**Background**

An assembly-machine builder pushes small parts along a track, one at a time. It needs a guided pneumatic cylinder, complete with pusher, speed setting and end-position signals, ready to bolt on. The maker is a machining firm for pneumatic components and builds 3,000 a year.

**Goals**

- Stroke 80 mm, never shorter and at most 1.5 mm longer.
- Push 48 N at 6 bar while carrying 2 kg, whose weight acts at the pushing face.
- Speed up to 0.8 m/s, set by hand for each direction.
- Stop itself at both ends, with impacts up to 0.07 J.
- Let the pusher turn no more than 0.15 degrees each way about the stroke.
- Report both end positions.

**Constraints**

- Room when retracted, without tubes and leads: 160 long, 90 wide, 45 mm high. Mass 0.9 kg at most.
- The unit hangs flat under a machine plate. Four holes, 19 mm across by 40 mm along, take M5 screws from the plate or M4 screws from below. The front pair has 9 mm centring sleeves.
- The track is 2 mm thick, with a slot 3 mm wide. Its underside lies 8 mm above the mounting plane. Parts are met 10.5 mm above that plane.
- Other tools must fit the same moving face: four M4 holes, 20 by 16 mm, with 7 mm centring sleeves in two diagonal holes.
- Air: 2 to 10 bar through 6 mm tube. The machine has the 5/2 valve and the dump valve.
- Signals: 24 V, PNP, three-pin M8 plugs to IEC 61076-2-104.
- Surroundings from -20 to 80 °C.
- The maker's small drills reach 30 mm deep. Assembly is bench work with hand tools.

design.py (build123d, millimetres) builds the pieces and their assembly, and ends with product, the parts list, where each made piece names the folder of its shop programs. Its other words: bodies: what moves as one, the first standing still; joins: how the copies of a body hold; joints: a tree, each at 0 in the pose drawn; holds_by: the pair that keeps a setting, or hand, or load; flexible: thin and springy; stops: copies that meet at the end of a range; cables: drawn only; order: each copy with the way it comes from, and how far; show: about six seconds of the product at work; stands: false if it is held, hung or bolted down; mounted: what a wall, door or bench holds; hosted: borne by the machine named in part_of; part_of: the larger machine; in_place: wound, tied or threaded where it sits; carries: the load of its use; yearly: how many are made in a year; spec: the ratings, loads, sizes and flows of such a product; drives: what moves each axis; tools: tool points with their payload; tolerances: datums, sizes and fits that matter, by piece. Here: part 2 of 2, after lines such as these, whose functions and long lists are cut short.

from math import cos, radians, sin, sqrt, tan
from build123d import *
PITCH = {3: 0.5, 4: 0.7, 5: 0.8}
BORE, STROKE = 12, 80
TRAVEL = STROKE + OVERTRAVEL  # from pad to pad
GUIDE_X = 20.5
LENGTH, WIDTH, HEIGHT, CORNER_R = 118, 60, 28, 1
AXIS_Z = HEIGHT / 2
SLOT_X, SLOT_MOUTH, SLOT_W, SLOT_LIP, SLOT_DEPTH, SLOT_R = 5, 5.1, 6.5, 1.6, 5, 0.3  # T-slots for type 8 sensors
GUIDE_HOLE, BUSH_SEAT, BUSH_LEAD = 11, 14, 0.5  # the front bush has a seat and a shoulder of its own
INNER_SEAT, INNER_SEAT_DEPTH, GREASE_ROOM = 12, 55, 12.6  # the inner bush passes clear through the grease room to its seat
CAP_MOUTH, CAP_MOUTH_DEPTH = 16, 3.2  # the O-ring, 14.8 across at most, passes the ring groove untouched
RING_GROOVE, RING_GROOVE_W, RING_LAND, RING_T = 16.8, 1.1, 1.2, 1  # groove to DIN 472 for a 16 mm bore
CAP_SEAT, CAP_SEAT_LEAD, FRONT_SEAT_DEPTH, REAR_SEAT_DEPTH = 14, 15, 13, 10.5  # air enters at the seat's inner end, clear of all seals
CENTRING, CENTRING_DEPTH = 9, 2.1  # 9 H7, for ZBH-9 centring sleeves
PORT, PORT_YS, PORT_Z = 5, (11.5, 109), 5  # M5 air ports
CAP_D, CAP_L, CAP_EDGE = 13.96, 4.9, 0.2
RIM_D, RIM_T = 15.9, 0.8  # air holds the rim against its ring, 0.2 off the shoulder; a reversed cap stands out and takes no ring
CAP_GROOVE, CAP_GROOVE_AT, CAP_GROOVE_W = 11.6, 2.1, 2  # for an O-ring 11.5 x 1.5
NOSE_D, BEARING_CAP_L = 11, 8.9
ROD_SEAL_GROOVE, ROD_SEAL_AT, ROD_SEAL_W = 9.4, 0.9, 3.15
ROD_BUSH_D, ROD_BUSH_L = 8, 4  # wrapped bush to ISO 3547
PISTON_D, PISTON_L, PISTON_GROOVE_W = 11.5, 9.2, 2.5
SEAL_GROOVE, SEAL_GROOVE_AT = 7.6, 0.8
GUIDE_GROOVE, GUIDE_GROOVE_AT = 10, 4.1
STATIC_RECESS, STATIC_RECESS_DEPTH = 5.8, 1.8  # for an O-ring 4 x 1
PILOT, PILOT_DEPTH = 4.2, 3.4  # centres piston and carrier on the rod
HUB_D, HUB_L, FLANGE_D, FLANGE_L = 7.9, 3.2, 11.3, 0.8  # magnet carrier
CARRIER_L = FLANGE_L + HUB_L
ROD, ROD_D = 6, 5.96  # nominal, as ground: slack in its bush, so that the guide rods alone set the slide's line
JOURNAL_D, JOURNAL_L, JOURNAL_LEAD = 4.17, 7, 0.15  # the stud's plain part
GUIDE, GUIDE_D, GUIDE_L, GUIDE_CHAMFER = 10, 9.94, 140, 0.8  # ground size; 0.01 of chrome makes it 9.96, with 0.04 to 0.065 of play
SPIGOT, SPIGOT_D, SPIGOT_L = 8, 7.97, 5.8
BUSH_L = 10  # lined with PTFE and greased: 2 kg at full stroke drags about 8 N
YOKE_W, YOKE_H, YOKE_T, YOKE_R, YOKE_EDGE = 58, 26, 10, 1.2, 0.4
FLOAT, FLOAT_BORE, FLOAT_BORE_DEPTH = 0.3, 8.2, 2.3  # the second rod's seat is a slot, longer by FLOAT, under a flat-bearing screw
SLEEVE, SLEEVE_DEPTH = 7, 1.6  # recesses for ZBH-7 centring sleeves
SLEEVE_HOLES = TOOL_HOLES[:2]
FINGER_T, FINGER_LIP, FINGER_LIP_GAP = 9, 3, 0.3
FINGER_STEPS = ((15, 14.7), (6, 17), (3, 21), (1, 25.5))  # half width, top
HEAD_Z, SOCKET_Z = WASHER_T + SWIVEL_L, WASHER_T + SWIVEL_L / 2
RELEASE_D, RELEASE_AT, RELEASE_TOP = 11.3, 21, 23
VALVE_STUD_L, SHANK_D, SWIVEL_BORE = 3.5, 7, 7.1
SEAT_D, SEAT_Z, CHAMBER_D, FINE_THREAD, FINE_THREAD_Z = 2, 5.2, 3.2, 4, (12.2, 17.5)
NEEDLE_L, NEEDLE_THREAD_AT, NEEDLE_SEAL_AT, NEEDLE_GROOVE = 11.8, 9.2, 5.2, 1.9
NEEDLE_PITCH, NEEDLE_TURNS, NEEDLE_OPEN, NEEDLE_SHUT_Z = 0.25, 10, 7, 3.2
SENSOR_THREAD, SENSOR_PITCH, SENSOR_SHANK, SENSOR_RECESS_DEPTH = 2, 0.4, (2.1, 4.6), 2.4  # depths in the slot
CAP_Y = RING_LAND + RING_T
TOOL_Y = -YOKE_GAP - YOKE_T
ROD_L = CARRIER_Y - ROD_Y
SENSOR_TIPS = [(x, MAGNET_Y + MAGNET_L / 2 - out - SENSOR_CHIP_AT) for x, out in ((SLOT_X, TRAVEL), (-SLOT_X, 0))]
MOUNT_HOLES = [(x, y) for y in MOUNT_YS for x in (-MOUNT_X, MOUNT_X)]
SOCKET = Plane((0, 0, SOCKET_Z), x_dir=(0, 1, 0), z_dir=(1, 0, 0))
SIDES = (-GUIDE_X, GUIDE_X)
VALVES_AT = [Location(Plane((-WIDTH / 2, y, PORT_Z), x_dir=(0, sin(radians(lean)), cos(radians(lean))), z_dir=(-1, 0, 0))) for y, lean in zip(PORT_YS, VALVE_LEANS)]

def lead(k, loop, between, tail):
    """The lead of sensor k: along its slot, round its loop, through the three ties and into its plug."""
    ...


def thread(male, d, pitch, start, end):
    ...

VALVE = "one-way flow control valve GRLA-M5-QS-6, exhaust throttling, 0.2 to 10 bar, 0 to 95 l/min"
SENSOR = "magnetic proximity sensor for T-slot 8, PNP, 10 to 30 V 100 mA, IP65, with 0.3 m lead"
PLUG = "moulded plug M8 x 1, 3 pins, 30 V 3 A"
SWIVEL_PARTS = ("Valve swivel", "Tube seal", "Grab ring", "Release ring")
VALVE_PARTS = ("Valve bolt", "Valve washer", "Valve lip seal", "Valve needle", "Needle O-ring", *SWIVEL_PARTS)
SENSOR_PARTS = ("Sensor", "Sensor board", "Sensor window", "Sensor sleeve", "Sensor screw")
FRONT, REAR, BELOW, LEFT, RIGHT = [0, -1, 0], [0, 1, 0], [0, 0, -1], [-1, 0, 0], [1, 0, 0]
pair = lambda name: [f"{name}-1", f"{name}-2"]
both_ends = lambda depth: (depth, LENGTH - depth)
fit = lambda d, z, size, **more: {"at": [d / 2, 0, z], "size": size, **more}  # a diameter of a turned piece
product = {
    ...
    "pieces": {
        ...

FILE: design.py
        "Piston rod screw, thread lock": {"bought": "ISO4762 M3x10"},
        "Pusher screw, thread lock": {"bought": "ISO4762 M4x12"},
        "Mounting screw": {"bought": "ISO4762 M4x25", "finish": "zinc steel", "hosted": True},  # lies loose in its hole, trapped by the front sensor
        "Valve bolt": {"bought": VALVE, "material": "brass C360", "finish": "nickel", "grams": 4.5, "threads": [thread(True, PORT, PITCH[PORT], 0, -VALVE_STUD_L), thread(False, FINE_THREAD, NEEDLE_PITCH, *FINE_THREAD_Z)]},
        "Valve washer": {"bought": VALVE, "material": "PA6", "finish": "grey plastic", "grams": 0.03},
        "Valve swivel": {"bought": VALVE, "material": "zinc", "finish": "nickel", "grams": 8},
        "Valve O-ring": {"bought": VALVE, "material": "rubber NBR", "finish": "black rubber", "grams": 0.02},
        "Valve lip seal": {"bought": VALVE, "material": "rubber NBR", "finish": "black rubber", "grams": 0.02},
        "Valve needle": {"bought": VALVE, "material": "stainless steel 303", "finish": "blackened steel", "grams": 0.6, "threads": [thread(True, FINE_THREAD, NEEDLE_PITCH, NEEDLE_THREAD_AT, NEEDLE_L)]},
        "Needle O-ring": {"bought": VALVE, "material": "rubber NBR", "finish": "black rubber", "grams": 0.01},
        "Tube seal": {"bought": VALVE, "material": "rubber NBR", "finish": "black rubber", "grams": 0.07},
        "Grab ring": {"bought": VALVE, "material": "stainless spring steel 301", "finish": "stainless steel", "grams": 0.07},
        "Release ring": {"bought": VALVE, "material": "acetal (POM)", "finish": "#2f7fd0 plastic", "grams": 0.3},
        "Marker tape": {"bought": "self-adhesive vinyl marker tape, 0.2 thick", "material": "PVC", "finish": "#c9b32c plastic", "flexible": True, "grams": 0.05},
        "Sensor": {"bought": SENSOR, "material": "PA6", "finish": "black plastic", "grams": 0.5},
        "Sensor sleeve": {"bought": SENSOR, "material": "brass C360", "finish": "brass", "grams": 0.1, "threads": [thread(False, SENSOR_THREAD, SENSOR_PITCH, SENSOR_RECESS_DEPTH, SLOT_DEPTH - 0.1)]},
        "Sensor board": {"bought": SENSOR, "material": "FR4", "finish": "green plastic", "grams": 0.1},
        "Sensor window": {"bought": SENSOR, "material": "PC", "finish": "clear", "grams": 0.01},
        "Sensor screw": {"bought": SENSOR, "material": "stainless steel 303", "finish": "stainless steel", "grams": 0.2, "threads": [thread(True, SENSOR_THREAD, SENSOR_PITCH, *SENSOR_SHANK)]},
        "Plug": {"bought": PLUG, "material": "PVC", "finish": "black plastic", "grams": 2},
        "Plug nut": {"bought": PLUG, "material": "brass C360", "finish": "nickel", "grams": 4},
        "Plug pin": {"bought": PLUG, "material": "brass C360", "finish": "gold", "grams": 0.06},
        "Cable tie": {"bought": "cable tie 2.5 x 100, nylon", "material": "PA6", "finish": "#b9b8ac plastic", "flexible": True, "grams": 0.1},
    },
    "bodies": {
        "housing": ["Housing-1"],
        "slide": ["Yoke-1", "Piston rod-1", "Piston-1", "Guide ring-1", "Piston seal-1", "Piston O-ring-1", "Magnet ring-1", "Magnet carrier-1", "Piston rod screw, thread lock-1", "Pusher finger-1",
                  "Guide rod screw, thread lock-1", "Second rod screw, thread lock-1", "Cotter-1", "Cotter screw, thread lock-1",
                  *[copy for name in ("Buffer pad", "Guide rod", "Centring sleeve", "Pusher screw, thread lock") for copy in pair(name)]],
        "front needle": ["Valve needle-1", "Needle O-ring-1"],
        "rear needle": ["Valve needle-2", "Needle O-ring-2"],
        "front elbow": [f"{name}-1" for name in (*SWIVEL_PARTS, "Marker tape")],
        "rear elbow": [f"{name}-2" for name in (*SWIVEL_PARTS, "Marker tape")],
    },
    "joins": [
        *[[bush, "Housing-1", "press"] for bush in pair("Inner guide bush") + pair("Guide bush")],
        ["Rod bush-1", "Bearing cap-1", "press"],
        ["Buffer pad-1", "Magnet carrier-1", "glue"],
        ["Buffer pad-2", "Piston-1", "glue"],
        *[[f"Marker tape-{k}", f"Valve swivel-{k}", "glue"] for k in (1, 2)],
    ],
    "joints": [
        {"name": "stroke", "type": "slide", "on": "housing", "moves": "slide", "at": [0, 0, AXIS_Z], "axis": FRONT, "range": [0, TRAVEL]},
        *[{"name": f"{end} throttle", "type": "screw", "on": "housing", "moves": f"{end} needle", "at": [-WIDTH / 2, y, PORT_Z], "axis": LEFT, "pitch": NEEDLE_PITCH,
           "range": [-360 * NEEDLE_OPEN, 360 * (NEEDLE_TURNS - NEEDLE_OPEN)], "holds_by": [f"Needle O-ring-{k}", f"Valve bolt-{k}"]} for k, end, y in zip((1, 2), ("front", "rear"), PORT_YS)],
        *[{"name": f"{end} swivel", "type": "hinge", "on": "housing", "moves": f"{end} elbow", "at": [-WIDTH / 2 - SOCKET_Z, y, PORT_Z], "axis": LEFT,
           "holds_by": [f"Valve O-ring-{2 * k}", f"Valve swivel-{k}"]} for k, end, y in zip((1, 2), ("front", "rear"), PORT_YS)],
    ],
    "stops": [
        {"joint": "stroke", "at": 0, "between": ["Buffer pad-2", "End cap-1"]},
        {"joint": "stroke", "at": TRAVEL, "between": ["Buffer pad-1", "Bearing cap-1"]},
    ],
    # Top speed is for the empty slide, which brings 0.12 J. Under payload the throttles are set for 0.07 J at most, which is 320 mm/s with 1 kg and 240 with 2 kg.
    "drives": [{"joint": "stroke", "by": ["Housing-1", "Piston-1"], "rated": 68, "peak": 113, "speed": 800, "brake": False}],
    "tools": [{"on": "Pusher finger-1", "at": [0, TOOL_Y - FINGER_T, AXIS_Z], "payload_kg": 2}],
    # Air: 2 to 10 bar from the host's 5/2 valve, 6 mm tube to each flow valve; the host's dump valve is the stop circuit.
    # 24 V DC, 100 mA a sensor, from the host's fused input module: plug pin 1 plus, pin 3 zero, pin 4 signal.
    # Sensor-1 (extended) reaches its input by the first lead and Plug-1, Sensor-2 (retracted) by the second and Plug-2.
    "cables": [
        lead(0, [(5.5, 127.5, 6), (8, 133.5, 11), (17.5, 142, 22), (19, 142.5, 30), (16.5, 140, 36)],
             [(-1, 129.5, 43), (-24, 117, 37.5), (-53, 103.5, 29), (-67, 101.5, 23.5)], [(-95.5, 110, 11), (-107, 117, 7)]),
        lead(1, [(-5, 128.5, 6.5), (-11, 138, 7.5), (-15.5, 147, 10), (-16, 158.5, 12.5), (-10.5, 168, 15), (0.5, 173, 20), (14.5, 169, 24.5), (26, 158.5, 27.5), (28.5, 147, 31), (22.5, 138, 35.5)],
             [(-4.5, 130, 34.5), (-21.5, 123, 35), (-50, 107, 25.5), (-67.5, 103.5, 16.5)], [(-94.5, 106.5, 8.5), (-106.5, 111, 5.5)]),
    ],
    # Torques in N m: guide rod and pusher screws 2, piston rod screw 0.9, cotter screw 0.8, piston 0.8 with thread lock, valves 1.5 at most.
    # One burnishing mandrel sizes both bushes of a side to 10 H7 after pressing. Bushes, grease rooms, bore, rods and seals get a PTFE-safe pneumatic grease.
    # The second guide rod's screw and then the piston rod's are tightened at the stroke's rear end, the unit lying flat, once each rod has settled in its bushes.
    "order": [
        {"put": ["Housing-1"]},
        {"put": pair("Inner guide bush"), "from": FRONT, "travel": 60},
        {"put": pair("Guide bush"), "from": FRONT, "travel": 15},
        {"group": "end cap", "steps": [{"put": ["End cap-1"]}, {"put": ["Cap O-ring-2"], "from": FRONT, "travel": 6}]},
        {"put": ["@end cap"], "from": REAR, "travel": 10},
        {"put": ["Retaining ring-2"], "from": REAR, "travel": 5},
        {"group": "piston", "steps": [
            {"put": ["Piston rod-1"]},
            {"put": ["Buffer pad-1"], "from": REAR, "travel": 18},
            {"put": ["Magnet carrier-1"], "from": REAR, "travel": 15},
            {"put": ["Magnet ring-1"], "from": REAR, "travel": 15},
            {"put": ["Piston O-ring-1"], "from": REAR, "travel": 10},
            {"put": ["Piston-1"], "from": REAR, "travel": 11},
            {"put": ["Piston seal-1"], "from": REAR, "travel": 10},
            {"put": ["Guide ring-1"], "from": REAR, "travel": 7},
            {"put": ["Buffer pad-2"], "from": REAR, "travel": 4}]},
        {"put": ["@piston"], "from": FRONT, "travel": 114},
        {"group": "bearing cap", "steps": [
            {"put": ["Bearing cap-1"]},
            {"put": ["Rod bush-1"], "from": REAR, "travel": 8},
            {"put": ["Rod seal-1"], "from": FRONT, "travel": 6},
            {"put": ["Cap O-ring-1"], "from": REAR, "travel": 8}]},
        {"put": ["@bearing cap"], "from": FRONT, "travel": 22},
        {"put": ["Retaining ring-1"], "from": FRONT, "travel": 10},
        {"group": "yoke", "steps": [
            {"put": ["Yoke-1"]},
            {"put": ["Guide rod-1"], "from": REAR, "travel": 10},
            {"put": ["Guide rod screw, thread lock-1"], "from": FRONT, "travel": 14},
            {"put": ["Cotter-1"], "from": LEFT, "travel": 17},
            {"put": ["Cotter screw, thread lock-1"], "from": LEFT, "travel": 17}]},
        {"put": ["Guide rod-2"], "from": FRONT, "travel": 145},
        {"put": ["@yoke"], "from": FRONT, "travel": 145},
        {"put": ["Second rod screw, thread lock-1"], "from": FRONT, "travel": 14},
        {"put": ["Piston rod screw, thread lock-1"], "from": FRONT, "travel": 15},
        {"put": pair("Port plug, thread sealant"), "from": BELOW, "travel": 6},
        *[{"put": [*[f"{name}-{k}" for name in VALVE_PARTS], f"Valve O-ring-{2 * k - 1}", f"Valve O-ring-{2 * k}"], "from": LEFT, "travel": 8} for k in (1, 2)],
        {"put": pair("Marker tape"), "in_place": "wound"},
        {"put": ["Mounting screw-1"], "from": BELOW, "travel": 36},
        *[{"put": [f"{name}-{k}" for name in SENSOR_PARTS], "from": REAR, "travel": LENGTH - y + 3} for k, (_, y) in zip((1, 2), SENSOR_TIPS)],
        *[{"put": [f"Plug-{k}", f"Plug nut-{k}", *[f"Plug pin-{3 * k - i}" for i in range(3)]], "from": [0, 0, 1], "travel": 15} for k in (1, 2)],
        {"put": pair("Centring sleeve"), "from": FRONT, "travel": 4},
        {"put": ["Pusher finger-1"], "from": FRONT, "travel": 6},
        {"put": pair("Pusher screw, thread lock"), "from": FRONT, "travel": 18},
        {"put": ["Cable tie-1", "Cable tie-2", "Cable tie-3"], "in_place": "tied"},
    ],
    "show": [
        {"move": {"stroke": TRAVEL}, "seconds": 1.2},
        {"move": {"stroke": 0}, "seconds": 1.2},
        {"move": {"front throttle": 720, "rear throttle": 720}, "seconds": 0.8},
        {"move": {"stroke": TRAVEL}, "seconds": 0.7},
        {"move": {"stroke": 0}, "seconds": 0.7},
        {"move": {"stroke": TRAVEL}, "seconds": 0.7},
        {"move": {"stroke": 0}, "seconds": 0.7},
    ],
    "carries": [{"on": ["Pusher finger-1"], "newtons": 20}],
    "tolerances": {
        "Housing": {"general": "ISO 2768-mK", "datums": [[GUIDE_X, LENGTH / 2, HEIGHT], *[[x, y, HEIGHT - CENTRING_DEPTH / 2] for x, y in MOUNT_HOLES[:2]]],
                    "features": [{"at": [0, LENGTH / 2, AXIS_Z], "d": BORE, "size": "H8", "ra": 0.4},
                                 *[{"at": [x, y - BUSH_L / 2, AXIS_Z], "d": d, "size": "H7", "position": 0.03} for x in SIDES for d, y in ((BUSH_SEAT, BUSH_L), (INNER_SEAT, INNER_SEAT_DEPTH))],
                                 *[{"at": [x, y, HEIGHT - CENTRING_DEPTH / 2], "d": CENTRING, "size": "H7", "position": 0.04} for x, y in MOUNT_HOLES[:2]],
                                 *[{"at": [0, y, AXIS_Z], "d": CAP_SEAT, "size": "H8", "ra": 0.8} for y in both_ends(CAP_Y + CAP_GROOVE_AT + CAP_GROOVE_W / 2)],
                                 *[{"at": [0, y, AXIS_Z], "d": d, "size": "H11"} for d, depth in ((CAP_MOUTH, CAP_Y + RIM_T / 2), (RING_GROOVE, RING_LAND + RING_T / 2)) for y in both_ends(depth)],
                                 *[{"at": [d / 2 - 0.15, y, AXIS_Z], "place": 0.05} for d, depth in ((RING_GROOVE, RING_LAND), (CAP_MOUTH, CAP_MOUTH_DEPTH)) for y in both_ends(depth)]]},
        **{cap: {"general": "ISO 2768-mK", "datums": [[NOSE_D / 2, 0, 0], [CAP_D / 2, 0, (RIM_T + CAP_GROOVE_AT) / 2]],
                 "features": [fit(RIM_D, RIM_T / 2, "h11"), *[fit(CAP_D, z, "h8") for z in (CAP_GROOVE_AT - 0.5, CAP_L - 0.5)], fit(CAP_GROOVE, CAP_GROOVE_AT + CAP_GROOVE_W / 2, "h9", ra=1.6),
                              {"at": [(RIM_D + CAP_D) / 4, 0, RIM_T], "place": 0.05}, {"at": [NOSE_D / 2 - 0.7, 0, length], "place": 0.05}, *bores]}
           for cap, length, bores in (("End cap", CAP_L, []), ("Bearing cap", BEARING_CAP_L, [
               fit(ROD_BUSH_D, BEARING_CAP_L - ROD_BUSH_L / 2, "H7", position=0.03), fit(ROD_SEAL_GROOVE, ROD_SEAL_AT + ROD_SEAL_W / 2, "H10", ra=1.6)]))},
        "Guide rod": {"general": "ISO 2768-mK", "datums": [[(GUIDE_D + SPIGOT_D) / 4, 0, SPIGOT_L], [SPIGOT_D / 2, 0, SPIGOT_L / 2]],  # the position also holds the shank square to its shoulder
                      "features": [fit(GUIDE_D, SPIGOT_L + GUIDE_L / 2, "h6", position=0.03, ra=0.2), fit(SPIGOT_D, SPIGOT_L / 2, "h7")]},
        "Piston rod": {"general": "ISO 2768-mK", "datums": [[(ROD_D + JOURNAL_D) / 4, 0, ROD_L], [ROD_D / 2, 0, ROD_L / 2]],
                       "features": [fit(ROD_D, ROD_L / 2, "h7", ra=0.2), fit(JOURNAL_D, ROD_L + JOURNAL_L / 2, "h8", position=0.03, ra=0.8)]},
        "Piston": {"general": "ISO 2768-mK", "datums": [[HUB_D / 2, 0, 0], [PILOT / 2, 0, (STATIC_RECESS_DEPTH + PILOT_DEPTH) / 2]],
                   "features": [fit(PILOT, (STATIC_RECESS_DEPTH + PILOT_DEPTH) / 2, "H8"), fit(STATIC_RECESS, STATIC_RECESS_DEPTH - 0.5, "H9", ra=1.6),
                                fit(SEAL_GROOVE, SEAL_GROOVE_AT + PISTON_GROOVE_W / 2, "h9", position=0.03, ra=1.6), fit(GUIDE_GROOVE, GUIDE_GROOVE_AT + PISTON_GROOVE_W / 2, "h9")]},
        "Magnet carrier": {"general": "ISO 2768-mK", "datums": [[HUB_D / 2, 0, 0], [PILOT / 2, 0, CARRIER_L / 2]],
                           "features": [fit(PILOT, CARRIER_L / 2, "H8"), fit(HUB_D, FLANGE_L + HUB_L / 2, "h9")]},
        "Yoke": {"general": "ISO 2768-mK", "datums": [[SLEEVE, 0, YOKE_T], [GUIDE_X, 0, YOKE_T - 1], [0, YOKE_H / 2, YOKE_T / 2]],
                 "features": [{"at": [GUIDE_X, 0, YOKE_T - 1], "d": SPIGOT, "size": "H7"},
                              *[{"at": [-GUIDE_X + end * (FLOAT + SPIGOT) / 2, 0, YOKE_T - 1], "size": "H8", "position": 0.05} for end in (-1, 1)],
                              *[{"at": [x, y, SLEEVE_DEPTH / 2], "d": SLEEVE, "size": "H8", "position": 0.04} for x, y in SLEEVE_HOLES]]},
        "Pusher finger": {"general": "ISO 2768-mK", "datums": [[0, 0, FINGER_T], *[[x, y, FINGER_T - SLEEVE_DEPTH / 2] for x, y in SLEEVE_HOLES]],
                          "features": [{"at": [x, y, FINGER_T - SLEEVE_DEPTH / 2], "d": SLEEVE, "size": "H9", "position": 0.04} for x, y in SLEEVE_HOLES]},
    },
    "stands": False,
    "mounted": ["Housing-1"],
    "part_of": "assembly machine",
    # Mass: estimates of 730 g for the bare cylinder and 110 g for finger, valves and sensors.
    "spec": {
        "grams": 840,
        "volts": 24,
        "impact_joules": 0.12,
        "celsius": [-20, 80],  # the cylinder's own range; its flow valves allow -10 to 60
        "mates": [["Housing-1", "M5"], ["Yoke-1", "M4"]],
        "work": [{"drive": "stroke", "by": "fluid", "out": "stroke", "travel": STROKE, "newtons": 48, "rated": 68}],
        "loads": [{"in": "Housing-1", "bar": 10}, {"on": "Pusher finger-1", "newtons": 113, "way": REAR, "at": [0, TOOL_Y - FINGER_T, AXIS_Z + FINGER_STEPS[-1][1] - 1]}],
        "flows": [{"of": "air", "bar": 10, "in": list((at * SOCKET.location * Pos(Z=RELEASE_AT)).position), "out": [0, y, AXIS_Z + CAP_SEAT / 2 - 0.5],
                   "open": {f"{end} throttle": 360 * (NEEDLE_TURNS - NEEDLE_OPEN)}, "shut": {f"{end} throttle": -360 * NEEDLE_OPEN}, "bore": 1.5}
                  for at, y, end in zip(VALVES_AT, PORT_YS, ("front", "rear"))],
    },
}
